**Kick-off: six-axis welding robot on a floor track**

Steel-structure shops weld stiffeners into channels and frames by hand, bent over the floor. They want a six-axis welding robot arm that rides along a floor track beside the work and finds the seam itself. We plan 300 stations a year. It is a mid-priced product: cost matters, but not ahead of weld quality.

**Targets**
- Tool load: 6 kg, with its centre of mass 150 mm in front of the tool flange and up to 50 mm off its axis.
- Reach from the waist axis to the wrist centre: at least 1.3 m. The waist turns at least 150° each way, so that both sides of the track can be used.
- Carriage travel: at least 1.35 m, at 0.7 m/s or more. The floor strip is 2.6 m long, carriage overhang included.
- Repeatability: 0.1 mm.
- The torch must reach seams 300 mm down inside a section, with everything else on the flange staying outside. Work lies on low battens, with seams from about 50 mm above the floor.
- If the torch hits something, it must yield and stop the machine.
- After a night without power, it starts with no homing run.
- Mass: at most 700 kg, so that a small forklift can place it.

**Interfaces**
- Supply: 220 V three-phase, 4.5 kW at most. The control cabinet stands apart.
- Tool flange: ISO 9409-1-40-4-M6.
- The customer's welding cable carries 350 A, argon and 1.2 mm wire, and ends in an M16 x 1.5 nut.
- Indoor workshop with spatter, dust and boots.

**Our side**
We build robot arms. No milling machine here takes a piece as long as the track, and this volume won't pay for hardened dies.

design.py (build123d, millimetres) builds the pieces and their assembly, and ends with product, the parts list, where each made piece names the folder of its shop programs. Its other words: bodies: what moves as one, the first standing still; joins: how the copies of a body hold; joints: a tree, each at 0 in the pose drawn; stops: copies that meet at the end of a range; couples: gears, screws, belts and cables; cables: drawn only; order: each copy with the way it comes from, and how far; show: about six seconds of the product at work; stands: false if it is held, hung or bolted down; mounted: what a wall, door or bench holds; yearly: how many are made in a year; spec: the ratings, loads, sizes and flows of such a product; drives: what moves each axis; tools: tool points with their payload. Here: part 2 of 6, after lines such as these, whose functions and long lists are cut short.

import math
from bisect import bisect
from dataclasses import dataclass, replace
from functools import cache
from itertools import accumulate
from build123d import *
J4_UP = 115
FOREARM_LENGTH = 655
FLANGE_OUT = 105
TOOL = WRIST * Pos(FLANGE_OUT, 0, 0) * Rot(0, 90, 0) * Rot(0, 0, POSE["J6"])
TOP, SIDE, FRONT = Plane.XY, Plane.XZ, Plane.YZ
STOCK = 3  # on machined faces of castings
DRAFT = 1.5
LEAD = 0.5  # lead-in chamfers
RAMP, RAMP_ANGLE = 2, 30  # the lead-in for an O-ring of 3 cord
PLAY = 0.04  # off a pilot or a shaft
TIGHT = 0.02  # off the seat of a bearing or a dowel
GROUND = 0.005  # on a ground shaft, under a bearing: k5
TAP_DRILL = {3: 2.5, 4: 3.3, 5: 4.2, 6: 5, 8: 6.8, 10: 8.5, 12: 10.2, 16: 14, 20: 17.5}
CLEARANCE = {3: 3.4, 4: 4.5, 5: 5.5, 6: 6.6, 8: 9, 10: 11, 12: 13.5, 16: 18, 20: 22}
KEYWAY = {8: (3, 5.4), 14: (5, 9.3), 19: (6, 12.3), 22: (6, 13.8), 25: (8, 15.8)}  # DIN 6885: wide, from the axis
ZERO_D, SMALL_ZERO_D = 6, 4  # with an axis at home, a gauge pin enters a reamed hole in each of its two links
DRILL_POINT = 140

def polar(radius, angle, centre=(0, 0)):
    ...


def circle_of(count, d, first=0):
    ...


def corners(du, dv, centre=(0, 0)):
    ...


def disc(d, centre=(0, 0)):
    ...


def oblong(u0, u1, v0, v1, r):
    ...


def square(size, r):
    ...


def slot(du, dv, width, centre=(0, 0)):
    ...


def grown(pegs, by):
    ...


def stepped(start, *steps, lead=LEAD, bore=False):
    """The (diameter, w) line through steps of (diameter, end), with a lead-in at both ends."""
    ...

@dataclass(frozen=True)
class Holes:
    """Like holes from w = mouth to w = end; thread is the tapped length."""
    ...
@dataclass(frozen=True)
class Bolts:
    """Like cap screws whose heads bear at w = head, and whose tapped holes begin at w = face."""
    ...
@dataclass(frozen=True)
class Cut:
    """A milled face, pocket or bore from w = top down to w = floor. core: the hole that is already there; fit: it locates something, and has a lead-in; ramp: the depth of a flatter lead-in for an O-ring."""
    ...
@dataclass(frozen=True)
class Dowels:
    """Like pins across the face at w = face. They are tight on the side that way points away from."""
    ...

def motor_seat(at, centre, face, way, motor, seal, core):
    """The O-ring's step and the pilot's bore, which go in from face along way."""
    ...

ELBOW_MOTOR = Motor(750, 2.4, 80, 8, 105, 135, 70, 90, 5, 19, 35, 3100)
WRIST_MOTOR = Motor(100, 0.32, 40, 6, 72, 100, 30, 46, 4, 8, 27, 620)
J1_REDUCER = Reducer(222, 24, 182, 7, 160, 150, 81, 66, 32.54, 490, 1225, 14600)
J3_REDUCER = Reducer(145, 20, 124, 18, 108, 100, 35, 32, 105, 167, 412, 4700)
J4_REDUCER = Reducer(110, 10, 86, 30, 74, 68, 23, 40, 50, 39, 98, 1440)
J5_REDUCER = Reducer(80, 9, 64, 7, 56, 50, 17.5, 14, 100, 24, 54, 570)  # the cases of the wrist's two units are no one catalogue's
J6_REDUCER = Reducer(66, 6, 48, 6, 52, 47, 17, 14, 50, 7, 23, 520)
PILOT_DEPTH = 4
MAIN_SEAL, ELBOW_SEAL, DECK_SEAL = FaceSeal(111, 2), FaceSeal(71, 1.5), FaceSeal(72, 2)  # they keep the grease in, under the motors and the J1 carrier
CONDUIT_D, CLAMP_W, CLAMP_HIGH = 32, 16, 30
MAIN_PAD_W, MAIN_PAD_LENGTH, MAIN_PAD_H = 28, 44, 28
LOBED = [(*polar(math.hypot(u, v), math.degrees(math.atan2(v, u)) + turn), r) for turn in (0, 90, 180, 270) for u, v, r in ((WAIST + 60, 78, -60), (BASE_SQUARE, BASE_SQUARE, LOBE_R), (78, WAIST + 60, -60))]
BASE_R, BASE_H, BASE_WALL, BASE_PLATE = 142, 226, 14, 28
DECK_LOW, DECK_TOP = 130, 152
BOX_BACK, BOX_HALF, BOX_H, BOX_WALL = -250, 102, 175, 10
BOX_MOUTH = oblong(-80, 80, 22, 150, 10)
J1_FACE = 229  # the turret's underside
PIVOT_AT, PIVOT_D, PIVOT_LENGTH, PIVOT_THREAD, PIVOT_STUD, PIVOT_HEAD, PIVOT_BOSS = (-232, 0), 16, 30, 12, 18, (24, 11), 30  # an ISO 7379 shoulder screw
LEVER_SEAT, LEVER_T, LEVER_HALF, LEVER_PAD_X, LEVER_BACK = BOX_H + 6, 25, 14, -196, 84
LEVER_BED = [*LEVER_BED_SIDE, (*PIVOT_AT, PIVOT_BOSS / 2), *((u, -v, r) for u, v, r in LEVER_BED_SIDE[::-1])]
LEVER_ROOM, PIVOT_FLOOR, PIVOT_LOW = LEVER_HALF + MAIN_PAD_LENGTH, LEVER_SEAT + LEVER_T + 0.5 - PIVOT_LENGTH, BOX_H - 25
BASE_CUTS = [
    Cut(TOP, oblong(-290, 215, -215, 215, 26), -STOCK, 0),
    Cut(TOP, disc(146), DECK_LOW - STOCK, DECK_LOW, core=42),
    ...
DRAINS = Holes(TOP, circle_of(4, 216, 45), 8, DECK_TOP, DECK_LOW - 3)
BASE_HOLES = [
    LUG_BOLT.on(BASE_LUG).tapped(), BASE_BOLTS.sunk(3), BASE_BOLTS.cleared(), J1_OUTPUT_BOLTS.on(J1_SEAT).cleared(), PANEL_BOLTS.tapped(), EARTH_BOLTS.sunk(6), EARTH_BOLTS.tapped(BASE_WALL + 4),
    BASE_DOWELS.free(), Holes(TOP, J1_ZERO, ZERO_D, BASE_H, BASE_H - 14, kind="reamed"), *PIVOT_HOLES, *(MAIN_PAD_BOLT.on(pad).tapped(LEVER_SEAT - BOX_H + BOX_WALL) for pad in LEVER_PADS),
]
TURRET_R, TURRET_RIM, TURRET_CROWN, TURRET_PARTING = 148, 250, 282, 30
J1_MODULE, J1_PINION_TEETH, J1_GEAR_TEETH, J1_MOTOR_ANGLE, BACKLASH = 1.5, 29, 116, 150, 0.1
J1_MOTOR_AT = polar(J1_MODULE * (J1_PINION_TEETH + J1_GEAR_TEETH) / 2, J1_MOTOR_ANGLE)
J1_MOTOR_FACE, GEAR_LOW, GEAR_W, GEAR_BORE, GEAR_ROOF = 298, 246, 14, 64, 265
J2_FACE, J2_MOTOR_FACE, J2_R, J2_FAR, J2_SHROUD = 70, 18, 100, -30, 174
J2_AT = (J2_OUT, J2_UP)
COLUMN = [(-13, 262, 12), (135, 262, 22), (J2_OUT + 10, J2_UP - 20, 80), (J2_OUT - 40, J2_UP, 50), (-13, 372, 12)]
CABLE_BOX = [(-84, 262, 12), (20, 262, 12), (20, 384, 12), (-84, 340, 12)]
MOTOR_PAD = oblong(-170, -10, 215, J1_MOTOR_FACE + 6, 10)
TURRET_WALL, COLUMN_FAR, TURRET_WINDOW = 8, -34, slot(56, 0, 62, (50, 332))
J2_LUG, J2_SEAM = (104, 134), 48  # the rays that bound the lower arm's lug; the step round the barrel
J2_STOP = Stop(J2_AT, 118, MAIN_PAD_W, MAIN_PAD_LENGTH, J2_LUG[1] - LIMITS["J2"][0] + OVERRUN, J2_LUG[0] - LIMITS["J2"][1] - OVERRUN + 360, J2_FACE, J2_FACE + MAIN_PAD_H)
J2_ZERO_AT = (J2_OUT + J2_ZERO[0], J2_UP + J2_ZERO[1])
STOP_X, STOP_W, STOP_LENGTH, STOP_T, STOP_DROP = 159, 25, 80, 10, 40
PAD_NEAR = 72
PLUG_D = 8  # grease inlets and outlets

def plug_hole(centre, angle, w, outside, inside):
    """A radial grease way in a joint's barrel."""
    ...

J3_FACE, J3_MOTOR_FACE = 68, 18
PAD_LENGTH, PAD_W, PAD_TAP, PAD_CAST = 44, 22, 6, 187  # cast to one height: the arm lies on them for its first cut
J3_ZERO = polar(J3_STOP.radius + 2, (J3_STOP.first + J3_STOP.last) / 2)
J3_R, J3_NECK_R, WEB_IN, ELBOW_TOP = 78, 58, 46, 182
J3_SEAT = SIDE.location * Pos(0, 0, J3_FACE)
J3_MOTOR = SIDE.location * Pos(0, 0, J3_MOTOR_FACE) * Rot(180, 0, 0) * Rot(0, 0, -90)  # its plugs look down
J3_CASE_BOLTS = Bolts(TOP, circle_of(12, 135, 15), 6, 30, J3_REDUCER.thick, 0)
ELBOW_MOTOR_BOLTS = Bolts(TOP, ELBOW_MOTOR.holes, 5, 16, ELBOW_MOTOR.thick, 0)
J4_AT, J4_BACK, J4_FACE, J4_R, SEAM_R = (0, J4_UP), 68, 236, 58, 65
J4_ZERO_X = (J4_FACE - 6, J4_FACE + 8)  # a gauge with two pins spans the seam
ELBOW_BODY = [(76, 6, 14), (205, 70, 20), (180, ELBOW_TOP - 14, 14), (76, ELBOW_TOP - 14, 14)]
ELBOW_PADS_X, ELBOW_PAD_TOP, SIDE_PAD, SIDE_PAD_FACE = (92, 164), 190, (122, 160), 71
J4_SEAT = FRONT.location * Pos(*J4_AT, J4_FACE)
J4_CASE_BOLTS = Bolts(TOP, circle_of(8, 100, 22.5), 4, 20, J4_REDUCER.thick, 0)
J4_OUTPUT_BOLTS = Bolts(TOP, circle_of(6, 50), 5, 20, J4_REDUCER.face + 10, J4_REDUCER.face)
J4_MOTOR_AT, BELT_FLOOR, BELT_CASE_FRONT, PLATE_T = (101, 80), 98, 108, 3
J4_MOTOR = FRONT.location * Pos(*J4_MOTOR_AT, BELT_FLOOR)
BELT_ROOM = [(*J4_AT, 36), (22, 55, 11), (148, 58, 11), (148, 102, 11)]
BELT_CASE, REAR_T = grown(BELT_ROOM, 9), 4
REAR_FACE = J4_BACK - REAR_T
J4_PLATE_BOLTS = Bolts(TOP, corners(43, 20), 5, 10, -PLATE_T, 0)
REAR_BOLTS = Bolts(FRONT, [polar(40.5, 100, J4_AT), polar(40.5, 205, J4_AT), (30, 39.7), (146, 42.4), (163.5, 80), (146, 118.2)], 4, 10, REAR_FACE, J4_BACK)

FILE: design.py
J4_BEARING, J4_BEARING_AT = (40, 52, 7), BELT_FLOOR + 1  # 6808 with C3 play, for two tight seats
J4_BEARING_ROOM = 1  # behind the outer ring: the bearing stops on the shaft's shoulder, and the reducer alone locates the shaft
J4_BEARING_FLOOR = J4_BEARING_AT + J4_BEARING[2] + J4_BEARING_ROOM
(U0, V0, R0), (U1, V1, R1) = ELBOW_BODY[:2]
BELLY = math.degrees(math.atan2(V1 - V0, U1 - U0) + math.asin((R0 - R1) / math.hypot(U1 - U0, V1 - V0)))  # the slope of the elbow's underside
ELBOW_CLAMP = Pos(U0, 0, V0) * Rot(0, -BELLY, 0) * Pos(0, 0, -R0) * Rot(180 - DRAFT, 0, 0) * Pos(101, 34, 0) * Rot(0, 0, 145)
ELBOW_CUTS = [
    Cut(SIDE, disc(2 * J3_R), J3_FACE + STOCK, J3_FACE, core=114),
    Cut(SIDE, disc(J3_REDUCER.spigot), J3_FACE, J3_FACE - J3_REDUCER.sunk - 1, core=62, fit=True, ramp=RAMP),
    Cut(SIDE, disc(118), J3_MOTOR_FACE - STOCK, J3_MOTOR_FACE, core=62),
    *motor_seat(SIDE, (0, 0), J3_MOTOR_FACE, 1, ELBOW_MOTOR, ELBOW_SEAL, 62),
    Cut(SIDE, slot(32, 0, 26, SIDE_PAD), SIDE_PAD_FACE + STOCK, SIDE_PAD_FACE),
    Cut(FRONT, disc(156, J4_AT), J4_FACE + 5, J4_FACE, core=78),
    Cut(FRONT, disc(J4_REDUCER.spigot, J4_AT), J4_FACE, J4_FACE - 24, core=78, fit=True),
    Cut(FRONT, grown(BELT_CASE, 0.5), J4_BACK - 6, J4_BACK),
    Cut(FRONT, BELT_ROOM, J4_BACK, BELT_FLOOR),
    Cut(FRONT, oblong(J4_MOTOR_AT[0] - 34, J4_MOTOR_AT[0] + 34, J4_MOTOR_AT[1] - 31.5, J4_MOTOR_AT[1] + 31.5, 6.5), BELT_FLOOR, BELT_CASE_FRONT + 4),
    Cut(FRONT, disc(J4_BEARING[1] - TIGHT, J4_AT), BELT_FLOOR, J4_BEARING_FLOOR, core=42, fit=True),
    Cut(FRONT, disc(49, J4_AT), J4_BEARING_FLOOR, BELT_CASE_FRONT + 5, core=42),
    Cut(TOP, oblong(70, 186, -50, 50, 11), ELBOW_PAD_TOP + 5, ELBOW_PAD_TOP),
]
ELBOW_PLUGS = [plug_hole((0, 0), angle, 29, J3_NECK_R + 0.5, 28) for angle in (180, 270)]
ELBOW_ZERO = Holes(SIDE, [(J4_ZERO_X[0], J4_UP)], SMALL_ZERO_D, -SEAM_R, 5 - SEAM_R, kind="reamed")
ELBOW_HOLES = [
    J3_CASE_BOLTS.on(J3_SEAT).tapped(), Holes(SIDE, [J3_ZERO], ZERO_D, J3_FACE - 1, WEB_IN - 2, kind="reamed"), ELBOW_MOTOR_BOLTS.on(J3_MOTOR).tapped(), J4_CASE_BOLTS.on(J4_SEAT).tapped(),
    J4_PLATE_BOLTS.on(J4_MOTOR).tapped(12), REAR_BOLTS.tapped(),
    Holes(SIDE, [(u, v) for u, v, _ in slot(32, 0, 18, SIDE_PAD)], PAD_TAP, SIDE_PAD_FACE, SIDE_PAD_FACE - 12, 10),
    Holes(TOP, [(x, y) for x in ELBOW_PADS_X for y in (-PAD_LENGTH / 2, PAD_LENGTH / 2)], PAD_TAP, ELBOW_PAD_TOP, ELBOW_PAD_TOP - 12, 10),
]

# HTD 5M belts, 9 wide
BELT_PITCH, BELT_W, BELT_T, PITCH_LINE, GROOVE_W, GROOVE_DEEP, PULLEY_FACE, PULLEY_RIM = 5, 9, 1.7, 0.57, 3.2, 2.1, 10, 1.5
WRIST_TEETH, J4_MOTOR_TEETH, J4_SHAFT_TEETH, PULLEY_HUB = 18, 24, 40, 7
RIM_HIGH, RIM_SPIGOT, RIM_TIGHT = 2.5, 10, 0.04
J4_BELT_AT = 72  # the pulleys' outer faces
J4_SHAFT_BORE, J4_SHAFT_END, J4_SHAFT_FLANGE = 27, 88, J4_FACE - 38
J4_SHAFT = stepped(J4_SHAFT_END, (J4_BEARING[0] + GROUND, J4_BEARING_AT + J4_BEARING[2]), (43, J4_SHAFT_FLANGE - 6), (64, J4_SHAFT_FLANGE))
J4_SHAFT_PILOT = 33
J4_SHAFT_LINE = stepped(J4_SHAFT_END, (J4_SHAFT_BORE, J4_SHAFT_FLANGE - 4), (J4_SHAFT_PILOT, J4_SHAFT_FLANGE), bore=True)
J4_SHAFT_BOLTS = Bolts(TOP, circle_of(4, 54, 45), 4, 12, J4_SHAFT_FLANGE - 6, J4_SHAFT_FLANGE)
J4_PULLEY_BOLTS = Bolts(TOP, circle_of(4, 33.5), 3, 20, J4_BELT_AT + 3.5, J4_SHAFT_END)
J4_AXIS = FRONT.location * Pos(*J4_AT, 0)
J4_PULLEYS = [FRONT.location * Pos(*at, J4_BELT_AT) * Rot(180, 0, 0) for at in (J4_MOTOR_AT, J4_AT)]
GUARD_D, GUARD_SEAT, GUARD_WALL, GUARD_FROM, GUARD_TO = 22, 21.5, 2, 49, 262
GUARD = [*stepped(GUARD_FROM, (GUARD_SEAT + 0.05, REAR_FACE), (GUARD_D, GUARD_TO), lead=0.3)[:-2], (GUARD_D, GUARD_TO)]
NOSE_END, NOSE_D, NOSE_FLANGE, NOSE_THREAD, FINE = 14, 40, 60, 12, 1.5
FITTING_BACK, FITTING_SIDE, FITTING_TURN = -36, 50, -15  # the conduit's elbow fitting
# Under it is an outlet, whose rubber insert grips the leads of J3 and J4
OUTLET_D, OUTLET_END, OUTLET_INSERT = 32, 40, 8
OUTLET_WAYS = list(zip((7, 6, 6, 5), ((u, w) for u in (-4.5, 4.5) for w in (4.5, -4.5))))  # across, and place: J3's power and encoder, J4's power and encoder
FITTING_BRANCH = Plane(Pos(0, 0, FITTING_BACK + 22) * Rot(0, 0, FITTING_TURN) * Rot(0, 65, 0))
NOSE_BOLTS = Bolts(TOP, circle_of(3, 50), 4, 10, REAR_FACE - 6, REAR_FACE)
NOSE = stepped(NOSE_END, (NOSE_D, NOSE_BOLTS.head), (NOSE_FLANGE, REAR_FACE))
NOSE_BORE = stepped(NOSE_END, (GUARD_D - 2 * GUARD_WALL, GUARD_FROM), (GUARD_SEAT, REAR_FACE), bore=True)

# ---------------------------------------------------------------- forearm
NECK_FROM, NECK_TO, NECK_FLANGE_D, NECK_FLANGE_T, NECK_SPIGOT = 238, 440, 96, 10, 72
NECK_SEAT = J4_FACE + J4_REDUCER.face
NECK_FLARE = [(NECK_FROM + 16, SEAM_R - 0.5), (272, 58), (295, 51), (335, 45), (380, 41), (405, 39.4), (NECK_TO - NECK_FLANGE_T, 39)]  # along, radius
NECK_ROOM = [(NECK_SEAT + 16, 46), (300, 42), (340, 36), (385, 32.5), (NECK_TO + 10, 31)]
NECK_SKIRT, NECK_HOLE, NECK_LAND, RELIEF_W = 116, 40, 62, 5
NECK_BOLTS = Bolts(FRONT, circle_of(8, 87, 22.5), 4, 20, NECK_TO - NECK_FLANGE_T, NECK_TO)
NECK_DOWELS = Dowels(FRONT, [polar(42, angle) for angle in (90, 225)], 4, 10, NECK_TO)  # they carry J4's zero on to the fork, which goes on one way only
NECK_HOLES = [
    Holes(FRONT, J4_OUTPUT_BOLTS.points, CLEARANCE[J4_OUTPUT_BOLTS.d], NECK_SEAT, NECK_SEAT + 11), Holes(FRONT, NECK_BOLTS.points, CLEARANCE[NECK_BOLTS.d], NECK_TO, NECK_BOLTS.head - 1),
    replace(ELBOW_ZERO, points=[(J4_ZERO_X[1], 0)]), NECK_DOWELS.tight(),
]
NECK_REAR = [(NECK_SKIRT, NECK_FROM), (NECK_SKIRT, NECK_SEAT - 3), (J4_REDUCER.output + 2 * LEAD, NECK_SEAT - 3), (J4_REDUCER.output, NECK_SEAT - 3 + LEAD), (J4_REDUCER.output, NECK_SEAT)]
NECK_FRONT, NECK_WAIST = stepped(NECK_BOLTS.head, (NECK_FLANGE_D, NECK_TO), (NECK_SPIGOT - PLAY, NECK_TO + PILOT_DEPTH)), 2 * NECK_FLARE[-1][1] + 0.4
FORK_BACK, FORK_HALF, RECESS_FLOOR, GAP_HALF, GAP_ROOT, FORK_RIM = NECK_TO - FOREARM_LENGTH, 55, 42, 35, -76, 9
RECESS = [(0, 0, 43), (-158, 33, 10), (-176, 14, 10), (-176, -14, 10), (-158, -33, 10)]
FORK_OUTLINE = grown(RECESS, FORK_RIM)
J5_MOTOR_X, J6_MOTOR_X = -110, -155  # belts of 310 and 400
MOTOR_WINDOW = oblong(-180, -85, -28, 28, 8)
COVER_SKIRT, COVER_H, COVER_BEVEL, COVER_WALL, GASKET_T, GASKET_GAP = 9, 21, 12, 4, 1, 0.8
COVER_BOLTS_AT = [polar(47.5, 45), (-70, 47.5), (-152, 47.5), (-190.5, 0), (-152, -47.5), (-70, -47.5), polar(47.5, -45)]
SIDE_COVER_BOLTS = Bolts(TOP, COVER_BOLTS_AT, 3, 12, 5.2, -GASKET_GAP)
FORK_SIDES = [SIDE.location, SIDE.location * Rot(180, 0, 0)]  # J6's belt side, J5's belt side
COVERS = [side * Pos(0, 0, FORK_HALF + GASKET_GAP) for side in FORK_SIDES]
WRIST_MOTORS = [side * Pos(x, 0, RECESS_FLOOR) * Rot(180, 0, 0) for side, x in zip(FORK_SIDES, (J6_MOTOR_X, J5_MOTOR_X))]
WRIST_PLATE = [(0, 35, 7), (-16, 16, 5.5), (-16, -16, 5.5), (0, -35, 7), (16, -16, 5.5), (16, 16, 5.5)]
WRIST_PLATE_BOLTS = Bolts(TOP, [(0, -35), (0, 35)], 4, 12, -PLATE_T, 0)
WRIST_MOTOR_BOLTS = Bolts(TOP, WRIST_MOTOR.holes[::2], 4, 8, -PLATE_T, 0)
WRIST_BELT_AT = 70  # the pulleys' outer faces
J5_SEAT = FORK_SIDES[1] * Pos(0, 0, RECESS_FLOOR) * Rot(180, 0, 0)
J5_CASE_BOLTS = Bolts(TOP, circle_of(8, 73, 22.5), 3, 16, -J5_REDUCER.thick, 0)
J5_OUTPUT_BOLTS = Bolts(TOP, circle_of(8, 26), 4, 12, J5_REDUCER.face + 5, J5_REDUCER.face)
CHEEK_BEARING, CHEEK_BEARING_AT = (50, 65, 7), 37  # 6810
J5_ZERO = [(38, 0)]  # under the near cover
FORK_CUTS = [
    *(Cut(SIDE, oblong(-280, 112, -62, 62, 26), way * (FORK_HALF + STOCK), way * FORK_HALF) for way in (1, -1)),
    *(Cut(SIDE, RECESS, way * FORK_HALF, way * RECESS_FLOOR) for way in (1, -1)),
    Cut(SIDE, disc(CHEEK_BEARING[1] - TIGHT), RECESS_FLOOR, CHEEK_BEARING_AT, core=56, fit=True),
    Cut(SIDE, disc(61), CHEEK_BEARING_AT, GAP_HALF - 1, core=56),
    Cut(SIDE, disc(J5_REDUCER.spigot), -RECESS_FLOOR, 1 - GAP_HALF, core=56, fit=True),
    Cut(FRONT, disc(122), FORK_BACK - 5, FORK_BACK, core=54),
    Cut(FRONT, disc(NECK_SPIGOT), FORK_BACK, FORK_BACK + PILOT_DEPTH + 1, core=54, fit=True),
]
# The scanner's cables slide through an eye on the far side
GUIDE_X, GUIDE_SEAT, GUIDE_OUT, GUIDE_BORE, GUIDE_WIRE, GUIDE_COLLAR = FORK_BACK + 12, 46, 54, 20, 6, 12
GUIDE_STUD = Bolts(SIDE, [(GUIDE_X, 0)], 6, 12, -GUIDE_SEAT - 0.01, -GUIDE_SEAT)
FORK_HOLES = [
    replace(GUIDE_STUD.sunk(6), d=GUIDE_COLLAR + 2, end=-GUIDE_SEAT), GUIDE_STUD.tapped(),
    *(SIDE_COVER_BOLTS.on(cover).tapped() for cover in COVERS), *(WRIST_PLATE_BOLTS.on(motor).tapped() for motor in WRIST_MOTORS),
    J5_CASE_BOLTS.on(J5_SEAT).tapped(RECESS_FLOOR - GAP_HALF), NECK_BOLTS.on(Pos(-FOREARM_LENGTH, 0, 0)).tapped(),
    Holes(SIDE, J5_ZERO, SMALL_ZERO_D, RECESS_FLOOR, GAP_HALF - 1, kind="reamed"), NECK_DOWELS.on(Pos(-FOREARM_LENGTH, 0, 0)).free(),
]

# ---------------------------------------------------------------- wrist
WRIST_HALF, WRIST_FACE, WRIST_FLOOR, TRUNNION_PILOT = 33, 78, -17, 36
J6_AXIS = Rot(0, 90, 0)
J6_SEAT = J6_AXIS * Pos(0, 0, WRIST_FACE)
J6_CASE_BOLTS = Bolts(TOP, corners(25.5, 25.5), 4, 16, J6_REDUCER.thick, 0)
TRUNNION_TOP = CHEEK_BEARING_AT + CHEEK_BEARING[2] + 3
MITRE_MODULE, MITRE_TEETH, MITRE_BACK, MITRE_FACE, MITRE_HUB, MITRE_SHAFT = 1.25, 20, 23, 5, 19, 8
SHAFT_BEARING, MITRE_SHIM = (8, 19, 6), (8, 11, 1)  # 698-2RS with C3 play, for two tight seats; a shim behind each gear takes its thrust and sets its mesh
# The gears run in grease: a lip seal and an O-ring close the trunnion, and an O-ring the J6 sleeve
SHAFT_SEAL, SHAFT_SEAL_AT = (11, 17, 4), 35
TRUNNION_RING, TRUNNION_GROOVE_D, TRUNNION_GROOVE_W, TRUNNION_GROOVE_AT = (33.5, 1.5), 33.7, 2, 27
WRIST_PLUGS = [Holes(TOP, [(30, 0)], PLUG_D, way * 36, way * 20, 12) for way in (1, -1)]
SHAFT_BEARINGS_AT = (MITRE_BACK + MITRE_SHIM[2], TRUNNION_TOP - SHAFT_BEARING[2])
TRUNNION = stepped(SHAFT_BEARINGS_AT[0], (TRUNNION_PILOT - PLAY, WRIST_HALF), (CHEEK_BEARING[0] + GROUND, TRUNNION_TOP - 3), (54, TRUNNION_TOP))
TRUNNION_BORE = stepped(SHAFT_BEARINGS_AT[0], (SHAFT_BEARING[1] - GROUND, SHAFT_BEARINGS_AT[0] + SHAFT_BEARING[2]), (SHAFT_SEAL[1], SHAFT_BEARINGS_AT[1]), (SHAFT_BEARING[1] - GROUND, TRUNNION_TOP), lead=0.3, bore=True)
MITRES = [SIDE.location, J6_AXIS * Rot(0, 0, 180 / MITRE_TEETH)]
MITRE_GRUB = Holes(SIDE, [(0, MITRE_BACK - 4)], 4, MITRE_HUB / 2, 2, 6)
PULLEY_KEY, GEAR_KEY = (3, 12, 1.8), (2, 8, 1.2)  # DIN 6885: wide, long, deep in the shaft
KEY_AT, GEAR_KEY_AT, WAVE_KEY_AT = WRIST_BELT_AT - 9, MITRE_BACK - 6, WRIST_FACE - 1
TRUNNION_BOLTS = Bolts(TOP, circle_of(4, 43, 45), 3, 20, TRUNNION_TOP, WRIST_HALF)
J6_BEARINGS_AT, WAVE_SHAFT = (SHAFT_BEARINGS_AT[0], 60), 6
J6_SLEEVE_D, J6_SLEEVE_FROM, J6_SLEEVE_STOP, J6_SLEEVE_END = 32, 55, 65.5, 68.5  # it slides in, so that nothing closes on its bearings
J6_SLEEVE_RING, J6_GROOVE_D, J6_GROOVE_AT, J6_SLEEVE_CORE = (29.5, 1.5), 29.7, 59, 26
J6_SLEEVE = stepped(J6_BEARINGS_AT[0], (26, J6_SLEEVE_FROM), (J6_SLEEVE_D - PLAY, J6_SLEEVE_STOP), (J6_REDUCER.spigot - 1, J6_SLEEVE_END))
J6_SLEEVE_BOLTS = Bolts(TOP, circle_of(3, 40), 3, 10, J6_SLEEVE_END, J6_SLEEVE_STOP)
J6_SLEEVE_BORE = stepped(J6_BEARINGS_AT[0], (SHAFT_BEARING[1] - GROUND, J6_BEARINGS_AT[0] + SHAFT_BEARING[2]), (SHAFT_SEAL[1], J6_BEARINGS_AT[1]), (SHAFT_BEARING[1] - GROUND, J6_SLEEVE_END), lead=0.3, bore=True)


def mitre_shaft_line(bearings, tail, end):
    """The gear's seat, a collar between two bearing seats, and the tail."""
    (first, second), width = bearings, SHAFT_BEARING[2]
    line = stepped(11, (MITRE_SHAFT - 0.02, first), (MITRE_SHAFT + GROUND, first + width), (SHAFT_SEAL[0], second), (MITRE_SHAFT + GROUND, second + width), (tail - 0.02, end), lead=0.3)
    return [*line[:5], (SHAFT_SEAL[0] - 1, first + width), (SHAFT_SEAL[0], first + width + 1.5), *line[6:]]  # the collar's lead-in


MITRE_SHAFT_LINE = mitre_shaft_line(SHAFT_BEARINGS_AT, MITRE_SHAFT, WRIST_BELT_AT - 1)
J6_SHAFT_LINE = mitre_shaft_line(J6_BEARINGS_AT, WAVE_SHAFT, WRIST_FACE + 5)
WRIST_CUTS = [
    *(Cut(SIDE, oblong(-50, 100, -52, 52, 11), way * (WRIST_HALF + STOCK), way * WRIST_HALF) for way in (1, -1)),
    Cut(SIDE, disc(TRUNNION_PILOT), WRIST_HALF, 16, core=30, fit=True, ramp=1.2),
    Cut(SIDE, disc(TRUNNION_PILOT - 2), WRIST_FLOOR + 1, J5_OUTPUT_BOLTS.head - RECESS_FLOOR),
    Cut(SIDE, disc(J5_REDUCER.output), -WRIST_HALF, J5_REDUCER.face - RECESS_FLOOR, fit=True),
    Cut(FRONT, square(100, 11), WRIST_FACE + 6, WRIST_FACE, core=40),
    Cut(FRONT, disc(J6_REDUCER.spigot), WRIST_FACE, J6_SLEEVE_STOP, core=J6_SLEEVE_CORE, fit=True),
    Cut(FRONT, disc(J6_SLEEVE_D), J6_SLEEVE_STOP, J6_SLEEVE_FROM - 3, core=J6_SLEEVE_CORE, fit=True, ramp=1.2),
]
WRIST_HOLES = [
    TRUNNION_BOLTS.on(SIDE.location).tapped(), J6_CASE_BOLTS.on(J6_SEAT).tapped(), replace(J5_OUTPUT_BOLTS, head=J5_REDUCER.face - 0.01, face=J5_OUTPUT_BOLTS.head).on(J5_SEAT).cleared(),
    Holes(SIDE, J5_ZERO, SMALL_ZERO_D, WRIST_HALF, WRIST_HALF - 8, kind="reamed"), J6_SLEEVE_BOLTS.on(J6_AXIS).tapped(),
]

# ---------------------------------------------------------------- tool flange to ISO 9409-1-40-4-M6, and torch
FLANGE_T, FLANGE_D, FLANGE_BORE, FLANGE_CIRCLE, DOWEL_D = FLANGE_OUT - WRIST_FACE - J6_REDUCER.face, 50, 25, 40, 6
FLANGE = stepped(-FLANGE_T - 1.5, (FLANGE_D, 0))
FLANGE_BORE_LINE = [(J6_REDUCER.output + 0.6, -FLANGE_T - 1.5), (J6_REDUCER.output, -FLANGE_T - 1.2), (J6_REDUCER.output, -FLANGE_T), (FLANGE_BORE, -FLANGE_T), (FLANGE_BORE, -LEAD), (FLANGE_BORE + 2 * LEAD, 0)]
J6_CIRCLE = 37  # eight screws and a dowel hold the flange on the reducer
FLANGE_BOLTS = Bolts(TOP, circle_of(8, J6_CIRCLE, 22.5), 3, 12, -4, -FLANGE_T)
J6_DOWEL = Dowels(TOP, [(-J6_CIRCLE / 2, 0)], 4, 10, -FLANGE_T, -1)
DOWEL_AT, DOWEL_LENGTH = [(FLANGE_CIRCLE / 2, 0)], 12
J6_COLLAR, J6_ZERO = 62, Holes(Plane(Rot(0, 0, 90) * FRONT.location), [(0, -6)], 3, FLANGE_D / 2, FLANGE_BORE / 2 - 2, kind="reamed")
ADAPTER_D, ADAPTER_T, SENSOR_FLANGE, SENSOR_FLANGE_TOP, SENSOR_D, SENSOR_TOP = 96, 23, 92, 36, 60, 79
ADAPTER_BOLTS = Bolts(TOP, circle_of(4, FLANGE_CIRCLE, 45), 6, 20, 12, 0)
SENSOR_BOLTS = Bolts(TOP, circle_of(4, 78, 45), 5, 16, SENSOR_FLANGE_TOP - 6, ADAPTER_T)
FLANGE_HOLES = [
    FLANGE_BOLTS.sunk(-FLANGE_BOLTS.head), FLANGE_BOLTS.cleared(), ADAPTER_BOLTS.tapped(FLANGE_T),
    *(Holes(TOP, points, d - TIGHT, 0, -FLANGE_T - 1, kind="reamed") for points, d in ((DOWEL_AT, DOWEL_D), (J6_DOWEL.points, J6_DOWEL.d))),
]
ADAPTER = stepped(-5, (FLANGE_BORE - PLAY, 0), (ADAPTER_D, ADAPTER_T))
ADAPTER_BORE = stepped(-5, (16, ADAPTER_T - PILOT_DEPTH), (SENSOR_D, ADAPTER_T), bore=True)
ADAPTER_HOLES = [ADAPTER_BOLTS.sunk(ADAPTER_T - PILOT_DEPTH - ADAPTER_BOLTS.head), ADAPTER_BOLTS.cleared(), SENSOR_BOLTS.tapped(), Holes(TOP, DOWEL_AT, DOWEL_D + TIGHT, 0, 8, kind="reamed")]
# A spring holds the sensor's nose on its seat; in a crash it lets the torch tilt by 7 degrees, 85 at the tip
SENSOR_SEAT, SENSOR_PLATE, SENSOR_STEM, MOUNT_D, MOUNT_FROM, MOUNT_FACE, MOUNT_PILOT = 70, 42, 32, 48, 85, 93, 20
BOOT = [(58, SENSOR_TOP), (57.6, 81.5), (55, 83), (57.2, 84.5), (57, 86.8)]
BOOT_BORE = [(54, SENSOR_TOP), (54, 81), (51, 83), (53.5, MOUNT_FROM), (MOUNT_D, MOUNT_FROM), (MOUNT_D, BOOT[-1][1])]
# Current, gas and wire enter at the inlet, and pass the power block, the neck and the diffuser to the tip.
# A dowel clocks the block on the sensor, and a pin the neck in the block, where a union nut draws it onto a cone of 1:5
TORCH_BODY = TOOL * Rot(0, 0, -30)
POWER_D, POWER_FLANGE, POWER_TO, CONE_D, CONE_FROM, CONE_TAPER, WAY_D = 32, 100, 162, 27, 144, 0.2, 12
MOUNT_BOLTS = Bolts(TOP, circle_of(4, 40, 45), 4, 12, POWER_FLANGE, MOUNT_FACE)
MOUNT_DOWEL = Dowels(TOP, [(19, 0)], 4, 10, MOUNT_FACE, -1)
TORCH_RING, TORCH_RING_GAP = (19, 2), 1.5
CONE_FLOOR = CONE_FROM - TORCH_RING_GAP
CONE_ROOT, CONE_TIP, CONE_TOP = ((round(CONE_D + CONE_TAPER * (z - POWER_TO), 2), z) for z in (CONE_FLOOR, CONE_FROM, POWER_TO + 2))
POWER_BLOCK = stepped(MOUNT_FACE, (MOUNT_D, POWER_FLANGE), (POWER_D, POWER_TO))
POWER_BORE = [(WAY_D, CONE_FLOOR - 7), (WAY_D, CONE_FLOOR), CONE_ROOT, (CONE_D, POWER_TO)]
POWER_RECESS = [*stepped(MOUNT_FACE, (MOUNT_PILOT, POWER_FLANGE), bore=True)[:2], (MOUNT_PILOT, MOUNT_FACE + PILOT_DEPTH)]
TORCH_D, TORCH_WALL, TORCH_FROM, TORCH_CORNER, TORCH_BEND, TORCH_R, TORCH_NOSE = 14, 2, 149, 675, 42, 60, 42
NECK_TUBE_D, NECK_TUBE_WALL, NECK_TUBE_FROM, NECK_TUBE_SHORT = 20, 2, 159.5, 1
TORCH_BORE, NECK_TUBE_BORE = TORCH_D - 2 * TORCH_WALL, NECK_TUBE_D - 2 * NECK_TUBE_WALL
JACKET_BORE, JACKET_D = TORCH_D - 0.2, NECK_TUBE_BORE - 0.1  # the sleeve is stretched on
COLLAR_D, COLLAR_TOP, UNION_FROM, UNION_END = 29.5, 178, 152, 181
BUSH_D, BUSH_FROM = 22, 158
NECK_BUSH = stepped(BUSH_FROM, (BUSH_D, UNION_END + 1), lead=0.3)
NECK_BUSH_BORE = stepped(BUSH_FROM, (NECK_TUBE_BORE, NECK_TUBE_FROM), (NECK_TUBE_D + 0.05, UNION_END + 1), lead=0.3, bore=True)
NECK_FOOT = [CONE_TIP, CONE_TOP, (COLLAR_D, CONE_TOP[1]), (COLLAR_D, COLLAR_TOP - LEAD), (COLLAR_D - 2 * LEAD, COLLAR_TOP)]
NECK_FOOT_BORE = [(WAY_D + 1, CONE_FROM), (TORCH_BORE, TORCH_FROM - 1), *stepped(TORCH_FROM - 1, (TORCH_BORE, TORCH_FROM), (TORCH_D + 0.1, BUSH_FROM), (BUSH_D + 0.05, COLLAR_TOP), bore=True)[2:]]
NECK_PIN_D, NECK_PIN_LENGTH, NECK_PIN_AT, NECK_PIN_OUT = 3, 6, 153, 14.5
NECK_PIN_HOLE = Holes(FRONT, [(0, NECK_PIN_AT)], NECK_PIN_D - TIGHT, CONE_D / 2, WAY_D / 2 - 2, kind="reamed")
NECK_PIN_SLOT = Cut(FRONT, slot(0, 12, NECK_PIN_D + TIGHT, (0, NECK_PIN_AT + 5.5)), POWER_D / 2, CONE_D / 2 - 2)
HOLDER = [(57, 87), (53, 112), (50, 113), (50, 117), (52, 118), (52, 122), (47, 124), (47, 129), (48, 130), (48, 134), (42, 137), (41, UNION_FROM - 0.5)]  # it covers the live block, and carries nothing
HOLDER_BORE = stepped(HOLDER[0][1], (MOUNT_D + 0.2, POWER_FLANGE + 5), (POWER_D + 0.2, HOLDER[-1][1]), bore=True)
HOLDER_GRUB = Holes(SIDE, [(0, 120)], 5, -26, -10, 13)  # its set screw bears on the live block, and so is of plastic
INLET_ANGLE, INLET_D, INLET_PLUG, INLET_BORE, INLET_STUD, INLET_SEAT, INLET_END, INLET_THREAD, LINER_D = 45, 12, 16, 6, 12, 15, 74, 14, 4  # M16 x 1.5 stands clear for the cable's nut of 28
INLET = Plane(origin=(0, 0, CONE_FROM - 6), x_dir=(0, 1, 0), z_dir=(-math.sin(math.radians(INLET_ANGLE)), 0, -math.cos(math.radians(INLET_ANGLE))))
INLET_LENGTH, INLET_SLEEVE = INLET_END - INLET_SEAT, (INLET_PLUG - 0.5, INLET_PLUG + 2, 42)
INLET_LINE = stepped(-INLET_STUD, (INLET_D, 0), (INLET_PLUG, INLET_LENGTH))
INLET_WAY = [(8.5, -INLET_STUD), (INLET_BORE, -4), (INLET_BORE, INLET_LENGTH - 4), (10.6, INLET_LENGTH)]  # a bell mouth for the liner; a cone of 60 degrees for the cable's nipple
INLET_RELIEF_D, INLET_RELIEF_W = 9.8, 2.5
INLET_FLATS = [Cut(FRONT, oblong(-10, 10, 33, 41, 2.5), way * INLET_PLUG / 2, way * 7) for way in (1, -1)]
TORCH_END = Pos(0, 0, TORCH_CORNER) * Rot(0, TORCH_BEND, 0) * Pos(0, 0, TORCH_NOSE)
# The insulator is moulded into the brass seat. It screws onto the diffuser and covers all that is live; the nozzle screws onto the seat
SLEEVE_IN, SLEEVE_OUT, SLEEVE_STOP, SLEEVE_FLANGE, SLEEVE_TO, NOZZLE_PITCH, RUN_OUT = 12, 16, 2, 4, 32, 1, 2
NOZZLE_D, NOZZLE_ROOT, NOZZLE_BORE, NOZZLE_FROM, NOZZLE_STEP, NOZZLE_END = 17, 19, 14, 20, 44, 92
DIFFUSER_FROM, DIFFUSER_TO, DIFFUSER_BORE, DIFFUSER_COLLAR, DIFFUSER_STEM, TIP_THREAD, TIP_STUD, GAS_AT, GAS_D = -12, 62, 5, 14, 10, 6, 8, (40, 45), 3
DIFFUSER_THREAD = (SLEEVE_STOP + RUN_OUT, NOZZLE_FROM - 4)
DIFFUSER = stepped(DIFFUSER_FROM, (TORCH_BORE - 0.1, 0), (DIFFUSER_COLLAR, SLEEVE_STOP), (SLEEVE_IN, DIFFUSER_THREAD[1]), (DIFFUSER_STEM, DIFFUSER_TO), lead=0.3)
DIFFUSER_WAY = [(TORCH_BORE - 1.5, DIFFUSER_FROM), (DIFFUSER_BORE, DIFFUSER_FROM + 9), (DIFFUSER_BORE, DIFFUSER_TO)]  # the funnel takes the liner's end off the neck's wall
SLEEVE = stepped(0, (NOZZLE_ROOT, SLEEVE_FLANGE), (15, NOZZLE_FROM - 2), (12.6, SLEEVE_TO), lead=0)
SLEEVE_BORE = stepped(0, (DIFFUSER_COLLAR + 0.2, SLEEVE_STOP), (SLEEVE_IN + 0.4, SLEEVE_STOP + 2 * RUN_OUT), (SLEEVE_IN, DIFFUSER_THREAD[1] + 0.5), (DIFFUSER_STEM + 0.2, SLEEVE_TO + 3), lead=0)
NOZZLE_SEAT = stepped(SLEEVE_FLANGE, (NOZZLE_ROOT, NOZZLE_FROM), (SLEEVE_OUT, SLEEVE_TO), lead=0.3)
NOZZLE = [(NOZZLE_ROOT - 0.6, NOZZLE_FROM), (NOZZLE_ROOT, NOZZLE_FROM + 0.3), (NOZZLE_ROOT, NOZZLE_STEP), (NOZZLE_D, NOZZLE_STEP + 2), (NOZZLE_D, NOZZLE_END - 14), (NOZZLE_D - 1, NOZZLE_END)]
NOZZLE_THREAD = (NOZZLE_FROM + 2 * RUN_OUT, SLEEVE_TO + RUN_OUT)
NOZZLE_LINE = stepped(NOZZLE_FROM, (SLEEVE_OUT + 0.4, NOZZLE_THREAD[0]), (SLEEVE_OUT, NOZZLE_THREAD[1]), (SLEEVE_OUT - NOZZLE_PITCH, NOZZLE_THREAD[1] + 3), (NOZZLE_BORE, NOZZLE_END), lead=0.3, bore=True)
ARM_T, LINK_T = 10, 10
SENSOR_ARM = [(-12, 49, 8), (12, 49, 8), (28, 112, -8), (46, 150, 8), (46, 258, 8), (30, 258, 8), (12, 168, -10), (-12, 124, 8)]
ARM_FACE = -SENSOR_D / 2 - 8  # room for the torch to tilt
SENSOR_ARM_BOLTS = Bolts(SIDE, [(0, 51), (0, 69)], 5, 20, ARM_FACE - ARM_T, ARM_FACE)
SENSOR_LINK = [(38, 238, 14), (82, 322, 14), (82, 362, 14), (38, 275, 14)]
LINK_BOLTS = Bolts(SIDE, [(38, 238), (38, 256)], 5, 20, ARM_FACE - ARM_T, ARM_FACE)
SCANNER = [(61, 318, 6), (100, 303, 4), (122, 303, 6), (126, 336, 4), (122, 400, 4), (61, 394, 4)]
SCANNER_T, SCANNER_PLUGS, SCANNER_BACK = 36, [(116, 18), (116, 2), (101, 10)], 284
SCANNER_BOLTS = Bolts(SIDE, [(82, 326), (82, 358)], 4, 16, ARM_FACE, ARM_FACE + LINK_T)
SCANNER_LEAD, TIE_W, TIE_T, TIE_TAIL = 7, 4.8, 1.2, 18
PAIR = slot(SCANNER_LEAD, 0, SCANNER_LEAD)  # the scanner's two cables
CLIP = FRONT.location * Pos(0, CLAMP_HIGH) * Rot(0, 0, 45) * Pos(0, CONDUIT_D / 2 + 11)  # their place in the twin clamp
WRAP_T, WRAP_TURN = 0.6, -80
WRAP = NECK_FLARE[3:5]  # along, and the neck's radius, at the two ends of the clear tape

# ---------------------------------------------------------------- the work: a channel with two stiffeners, on battens
WORK = Pos(-290, -545, 42) * Rot(0, 0, 4.5)
WORK_W, WORK_LENGTH, WORK_H, WORK_T, STIFFENERS, WORK_EYE = 490, 845, 160, 8, (215, 600), 40
BATTEN_W, BATTEN_H, BATTENS = 90, 42, (250, 770)


# ---------------------------------------------------------------- features
def band(pegs):
    """For each peg: where the band meets it, the middle of its arc, and where the band leaves it."""
    leave = [math.atan2(b[1] - a[1], b[0] - a[0]) - math.acos((a[2] - b[2]) / math.dist(a[:2], b[:2])) for a, b in zip(pegs, pegs[1:] + pegs[:1])]
    arcs = []
    for (u, v, r), first, last in zip(pegs, leave[-1:] + leave, leave):
        turn = (last - first) % math.tau if r > 0 else -((first - last) % math.tau)
        arcs.append([(u + r * math.cos(first + turn * k), v + r * math.sin(first + turn * k)) for k in (0, 0.5, 1)])
    return arcs


def outline(pegs, plane=TOP):
    if len(pegs) == 1:
        return Face(Wire.make_circle(pegs[0][2], plane.shift_origin(plane.from_local_coords(pegs[0][:2]))))
    arcs = [[plane.from_local_coords(point) for point in arc] for arc in band(pegs)]
    return Face(Wire([edge for arc, after in zip(arcs, arcs[1:] + arcs[:1]) for edge in (Edge.make_three_point_arc(*arc), Edge.make_line(arc[2], after[0]))]))


def softened(solid, at, radii):
    """Rounds the edges of its lowest and its highest face."""
    for end, r in zip((0, -1), radii):
        solid = solid.fillet(r, solid.faces().sort_by(Axis(at.origin, at.z_dir))[end].edges()) if r else solid
    return solid


def prism(pegs, w0, w1, at=TOP, edges=(0, 0), mode=Mode.ADD):
    add(softened(Solid.extrude(outline(pegs, at.offset(w0)), at.z_dir * (w1 - w0)), at, edges), mode=mode)


def drafted(pegs, w0, w1, parting, at=TOP, edges=(0, 0), draft=DRAFT, mode=Mode.ADD):
    """A prism that has its full outline at the parting, and leans in from there."""
    full = min(max(parting, w0), w1)
    wires = [outline(grown(pegs, -abs(w - full) * math.tan(math.radians(draft))), at.offset(w)).wire() for w in sorted({w0, full, w1})]
    add(softened(Solid.make_loft(wires, ruled=True), at, edges), mode=mode)


def spun(line, bore=None, at=TOP, centre=(0, 0)):
    """The solid between an outer line and a bore, both of (diameter, w)."""
    points = [(d / 2, 0, w) for d, w in line + (bore or [(0, line[0][1]), (0, line[-1][1])])[::-1]]
    points += [] if points[-1][2] == points[0][2] else [(0, 0, line[0][1])]
    return Solid.revolve(Face(Wire.make_polygon(points)), 360, Axis.Z).moved(at.location * Pos(*centre))


def turned(line, bore=None, at=TOP, centre=(0, 0), mode=Mode.ADD):
    add(spun(line, bore, at, centre), mode=mode)


def ring(bore, outside, w0, w1, at=TOP, mode=Mode.ADD):
    turned([(outside, w0), (outside, w1)], [(bore, w0), (bore, w1)], at, mode=mode)

def drill(*sets):
    for holes in sets:
        depth, d = abs(holes.mouth - holes.end), TAP_DRILL[holes.d] if holes.thread else holes.d
        point = [] if holes.kind == "flat" else [(0, 0, -depth - d / 2 / math.tan(math.radians(DRILL_POINT / 2)))]
        thread = [(holes.d / 2, 0, 0), (holes.d / 2, 0, -holes.thread), (d / 2, 0, -holes.thread)] if holes.thread else [(d / 2, 0, 0)]
        tool = Solid.revolve(Face(Wire.make_polygon([(0, 0, 0), *thread, (d / 2, 0, -depth), *(point or [(0, 0, -depth)])])), 360, Axis.Z)
        add([tool.moved(place) for place in holes.places(holes.mouth)], mode=Mode.SUBTRACT)


def mill(*cuts):
    for cut in cuts:
        if cut.fit:
            (u, v, r), way, (deep, wide) = cut.pegs[0], math.copysign(1, cut.top - cut.floor), cut.lead
            turned([(2 * r, cut.floor), (2 * r, cut.top - way * deep), (2 * (r + wide), cut.top)], at=cut.at, centre=(u, v), mode=Mode.SUBTRACT)
        else:
            prism(cut.pegs, cut.top, cut.floor, cut.at, mode=Mode.SUBTRACT)


def key(shaft, w0, w1, mode=Mode.ADD):
    """A parallel key toward +x; subtracted, its keyway."""
    wide, reach = KEYWAY[shaft]
    off = 0 if mode == Mode.SUBTRACT else 0.3
    with Locations((0, 0, min(w0, w1))):
        Box(reach - off, wide - off / 10, abs(w1 - w0), align=(Align.MIN, Align.CENTER, Align.MIN), mode=mode)


def socket(across, top, depth):
    with BuildSketch(TOP.offset(top)) as hexagon:
        RegularPolygon(across / 2, 6, major_radius=False)
    extrude(hexagon.sketch, -depth, mode=Mode.SUBTRACT)


def folded(points, t, radius, plane, length):
    """Sheet of thickness t, bent to an inner radius along the middle line through points, and length wide."""
    with BuildSketch(plane) as section:
        with BuildLine():
            FilletPolyline(*points, radius=radius + t / 2)
        trace(line_width=t)
    extrude(section.sketch, length / 2, both=True)


def involute(module, teeth, count=5):
    """One flank, root to tip, as (radius, angle from the tooth's middle); 20 degrees of pressure."""
    pitch, pressure = module * teeth / 2, math.radians(20)
    base, root, tip = pitch * math.cos(pressure), pitch - 1.25 * module, pitch + module
    unwound = lambda r: math.tan(a := math.acos(min(base / r, 1))) - a
    half = (math.pi * module / 2 - BACKLASH / 2) / (2 * pitch) + unwound(pitch)
    radii = [max(base, root) + (tip - max(base, root)) * (k / (count - 1)) ** 1.3 for k in range(count)]
    return [(r, math.degrees(half - unwound(r))) for r in [root] * (root < base) + radii]


def toothed(module, teeth, plane):
    """A spur gear's outline, with a tooth on +x."""
    flank, edges = involute(module, teeth), []
    for k in range(teeth):
        up, down, after = ([plane.from_local_coords(polar(r, 360 * (k + j) / teeth + way * a)) for r, a in flank] for j, way in ((0, -1), (0, 1), (1, -1)))
        edges += [Edge.make_spline(up), Edge.make_line(up[-1], down[-1]), Edge.make_spline(down[::-1]), Edge.make_line(down[0], after[0])]
    return Face(Wire(edges))


def pulley_d(teeth):
    return teeth * BELT_PITCH / math.pi - 2 * PITCH_LINE


def grooves(teeth):
    """The belt's grooves, from z = 0 down to the rim."""
    inner = pulley_d(teeth) / 2 - GROOVE_DEEP + GROOVE_W / 2
    ways = [[(*polar(r, 360 * (k + 0.5) / teeth), GROOVE_W / 2) for r in (inner, inner + 1.2)] for k in range(teeth)]
    add([Solid.extrude(outline(pegs), (0, 0, -PULLEY_FACE)) for pegs in ways], mode=Mode.SUBTRACT)


# ---------------------------------------------------------------- lofts
def section(x, y0, y1, z0, z1, n, mid, slope, side):
    """The outline across X at x: y0 to y1 wide at height mid, z0 to z1 high. n: 2 an ellipse, 3 full, 6 nearly square; (above, below) if they differ. Both halves lean in from mid by slope, the draft."""
    y, half, edges = (y0 + y1) / 2, (y1 - y0) / 2, []
    for high, power in zip((z1 - mid, z0 - mid), n if isinstance(n, tuple) else (n, n)):
        if abs(high) < 1e-6:
            edges.append(Edge.make_line((x, y1, mid), (x, y0, mid)))
            continue
        lean = min(slope * abs(high), 0.6 * half)
        turns = [k * math.pi / 400 for k in range(401)]
        rise = [abs(math.sin(t)) ** (2 / power) if 0 < k < 400 else 0 for k, t in enumerate(turns)]
        fine = [Vector(x, y + (half - lean * r) * math.copysign(abs(math.cos(t)) ** (2 / power), math.cos(t)), mid + high * r) for t, r in zip(turns, rise)]
        run = [0, *accumulate((b - a).length for a, b in zip(fine, fine[1:]))]
        spots = [(bisect(run, s := run[-1] * k / 12) - 1, s) for k in range(1, 12)]
        points = [fine[0], *(fine[i] + (fine[i + 1] - fine[i]) * ((s - run[i]) / (run[i + 1] - run[i])) for i, s in spots), fine[-1]]
        ways = [Vector(0, -lean, way * high).normalized() * (run[-1] / 12) for way in (1, -1)]
        edges.append(Edge.make_spline(points, ways, parameters=list(range(13)), scale=False))
    return Wire([edges[side < 0], Edge.make_line((x, y0, mid), (x, y1, mid))] if side else edges)


def rounded(s, depth, how):
    """Rows that close the end s over depth: a "dome", a barrel about "y" or "z" (which narrows at its tip, for draft), or "flat" with an edge of that radius."""
    x, y0, y1, z0, z1, n, mid = s
    y, out = (y0 + y1) / 2, []
    for f in (0.12, 0.2, 0.3, 0.4, 0.5, 0.6, 0.7, 0.8, 0.87, 0.93, 0.97, 0.99, 1):
        fy, fz = {"dome": (f, f), "y": (1, f), "z": (f, 1 - (1 - f) ** 4 * 1.3), "flat": (1, 1)}[how]
        edge = abs(depth) * (1 - f) * (how == "flat")
        out.append((x + depth * (1 - math.sqrt(1 - f * f)), y + (y0 - y) * fy + edge, y + (y1 - y) * fy - edge, mid + (z0 - mid) * fz + edge, mid + (z1 - mid) * fz - edge, n, mid))
    return out


def even(rows):
    """Rows at even steps, on curves that pass through the given ones and never overshoot them: a loft through uneven sections bulges."""
    flat = [(*r[:5], *(r[5] if isinstance(r[5], tuple) else (r[5], r[5])), r[6]) for r in rows]
    steps = [math.hypot(b[0] - a[0], max(abs(v - u) for u, v in zip(a[1:5], b[1:5]))) for a, b in zip(flat, flat[1:])]
    rates = [[(v - u) / h for u, v in zip(a, b)] for a, b, h in zip(flat, flat[1:], steps)]
    slopes = [rates[0], *([2 * p * q / (p + q) if p * q > 0 else 0 for p, q in zip(a, b)] for a, b in zip(rates, rates[1:])), rates[-1]]
    out, count = [], min(max(round(sum(steps) / 15), 20), 40)
    for i in range(count):
        s, k = i * sum(steps) / (count - 1), 0
        while k < len(steps) - 1 and s > steps[k]:
            s, k = s - steps[k], k + 1
        t, h = s / steps[k], steps[k]
        r = [(1 + 2 * t) * (1 - t) ** 2 * a + t * (1 - t) ** 2 * h * p + t * t * (3 - 2 * t) * b + t * t * (t - 1) * h * q for a, b, p, q in zip(flat[k], flat[k + 1], slopes[k], slopes[k + 1])]
        out.append((*r[:5], (r[5], r[6]), r[7]))
    return out


def laid(rows, wall, start, end, past):
    rows = [(*r[:5], r[5] if len(r) > 5 else 2.5, r[6] if len(r) > 6 else (r[3] + r[4]) / 2) for r in rows]
    if wall:
        slope = lambda k, i: (rows[min(k + 1, len(rows) - 1)][i] - rows[max(k - 1, 0)][i]) / (rows[min(k + 1, len(rows) - 1)][0] - rows[max(k - 1, 0)][0])
        rows = [(r[0], *(r[i] + wall * math.hypot(1, slope(k, i)) * (1 if i % 2 else -1) for i in range(1, 5)), *r[5:]) for k, r in enumerate(rows)]
    for way, how in ((1, start), (-1, end)):
        first, rest = (rows[0], rows[1:]) if way > 0 else (rows[-1], rows[-2::-1])
        first = (first[0] + way * (wall if how else -past * bool(wall)), *first[1:])
        rows = ((rounded(first, way * max(how[0] - wall, 1), how[1]) if how else [first]) + rest)[::way]
    return even(rows)


def body(rows, wall=0.0, start=None, end=None, side=0, past=1.0, draft=1.5, at=Plane.XY):
    """A smooth solid along X through rows (x, y0, y1, z0, z1, n, mid); n and mid may be left off; mid = z0 (a flat bottom) is for solid bodies with square or dome ends only.
    start, end: (depth, "dome", "y", "z" or "flat") closes that end inside the first or last x, round or with an edge radius, and the next row lies further in than depth; None cuts it square and leaves it open.
    With wall: the room inside, which runs past an open end. side: 1 or -1 gives only what lies above or below mid; a room then reaches 1 past it, so that a half shell is the one less the other. at: where X, Y and Z lie."""
    rows = [(*r[:6], r[6] - side * bool(wall)) for r in laid(rows, wall, start, end, past)]
    near = [(rows[max(k - 1, 0)], rows[min(k + 1, len(rows) - 1)]) for k in range(len(rows))]
    steep = [min(math.hypot(1, max(abs(b[1] - a[1]), abs(b[2] - a[2])) / (b[0] - a[0])), 4) for a, b in near]
    return Solid.make_loft([at * section(*r, math.tan(math.radians(draft)) * s, side) for r, s in zip(rows, steep)])


# ---------------------------------------------------------------- castings: the outside with its stock, the room in it, then the machining
@cache
def base_outside():
    lean = math.tan(math.radians(1.2))
    with BuildPart() as part:
        drafted(LOBED, -STOCK, BASE_PLATE, -STOCK, edges=(0, 4))
        drafted(disc(2 * BASE_R), 10, BASE_H, 10, edges=(0, 3), draft=1.2)
        fillet(part.edges(Select.NEW), 10)
        drafted(oblong(BOX_BACK - 5.8, -100, -BOX_HALF, BOX_HALF, 14), -STOCK, BOX_H, -STOCK, edges=(0, 8), draft=1.2)
        fillet(part.edges(Select.NEW), 6)
        drafted(oblong(100, BASE_R + 3 + BASE_H * lean / 2, -32, 32, 12), 10, BASE_H - 12, 10, edges=(0, 4), draft=1.2)  # front pad
        fillet(part.edges(Select.NEW), 4)
        drafted(LEVER_BED, BOX_H - 10, LEVER_SEAT + STOCK, BOX_H - 10)  # the stop lever's seat
        fillet(part.edges(Select.NEW), 2)
        for way in (1, -1):  # the lugs behind its pads
            drafted(oblong(LEVER_PAD_X - 17, LEVER_PAD_X + 17, *sorted((way * (LEVER_ROOM - STOCK), way * LEVER_BACK)), 6), LEVER_SEAT, LEVER_SEAT + MAIN_PAD_H, LEVER_SEAT, edges=(0, 3))
            fillet(part.edges(Select.NEW), 2)
    return part.part


@cache
def base_room():
    inside = 2 * (BASE_R - BASE_WALL)
    with BuildPart() as part:
        prism(disc(inside), -30, DECK_LOW + 1, edges=(0, 10))
        prism(disc(inside - 6), DECK_TOP - 5, BASE_H + 30, edges=(8, 0))
        turned([(140, DECK_LOW - STOCK), (148, DECK_LOW + 1), (178, DECK_TOP - 5), (166, DECK_TOP + STOCK)], mode=Mode.SUBTRACT)
        prism(disc(42), 100, 180)
        prism(oblong(BOX_WALL - BOX_HALF + 2, BOX_HALF - BOX_WALL - 2, BOX_WALL, BOX_H - BOX_WALL, 12), BOX_BACK + 18, -BASE_R - 6, FRONT, edges=(5, 5))
        prism(disc(PIVOT_BOSS, PIVOT_AT), PIVOT_LOW, BOX_H, mode=Mode.SUBTRACT)
        prism(oblong(-66, 66, 22, 112, 14), -170, -90, FRONT)
        prism(BOX_MOUTH, BOX_BACK - 40, BOX_BACK + 30, FRONT)
    return part.part


def make_base():
    with BuildPart() as part:
        add(base_outside())
        add(base_room(), mode=Mode.SUBTRACT)
        mill(*BASE_CUTS)
        drill(*BASE_HOLES, DRAINS)
    return part.part


@cache
def turret_outside():
    with BuildPart() as part:
        turned([(2 * TURRET_R, 215), (2 * TURRET_R, TURRET_RIM - 4), (2 * TURRET_R - 8, TURRET_RIM), (2 * TURRET_R - 44, TURRET_RIM + 6), (216, TURRET_CROWN - 8), (0.1, TURRET_CROWN + 6)])
        drafted(COLUMN, COLUMN_FAR, J2_FACE - 3, TURRET_PARTING, SIDE, edges=(9, 9))
        drafted(CABLE_BOX, 16, J2_FACE - 1, TURRET_PARTING, SIDE, edges=(6, 9))
        drafted(disc(2 * J2_R, J2_AT), J2_FAR, J2_FACE + STOCK, TURRET_PARTING, SIDE, edges=(5, 0))
        fillet(part.edges(Select.NEW), 6)
        drafted(disc(2 * J2_R + 3, J2_AT), TURRET_PARTING - 4, J2_SEAM, TURRET_PARTING, SIDE)
        drafted(MOTOR_PAD, -126, PAD_NEAR, TURRET_PARTING, SIDE, edges=(5, 5), draft=1.2)
        drafted(oblong(100, STOP_X + 14, 215, TURRET_RIM + 5, 6), -44, 46, TURRET_PARTING, SIDE, edges=(3, 3))
        for seat in J2_STOP.round_pads(6, 2, 12, 6):
            drafted(seat, TURRET_PARTING, J2_FACE + STOCK, TURRET_PARTING, SIDE)
        drafted(grown(J2_STOP.block, 1), J2_FACE - 8, J2_STOP.top, TURRET_PARTING, SIDE, edges=(0, 2))
        drafted([(*J2_ZERO_AT, 10), (*polar(J2_R - 12, sum(J2_LUG) / 2, J2_AT), 16)], TURRET_PARTING - 4, J2_FACE, TURRET_PARTING, SIDE, edges=(2, 0))
        for way in (1, -1):
            split(bisect_by=Plane((0, -TURRET_PARTING, J1_FACE - 5.8), z_dir=(0, way * 0.018, 1)))
    return part.part


@cache
def turret_gear_room():
    with BuildPart() as part:
        prism(disc(J1_REDUCER.spigot - 2 * STOCK), 190, J1_FACE + 8)
        prism(disc(J1_REDUCER.spigot + 2), J1_FACE + 8, GEAR_ROOF, edges=(0, 3))
        turned([(72, GEAR_ROOF - STOCK), (80, GEAR_ROOF + 1)], mode=Mode.SUBTRACT)
        prism(disc(58, J1_MOTOR_AT), GEAR_LOW - 7, 280, edges=(3, 0))
        prism(disc(100, J1_MOTOR_AT), 274, J1_MOTOR_FACE + 20, edges=(5, 0))
        prism(disc(38), 250, 310)
    return part.part
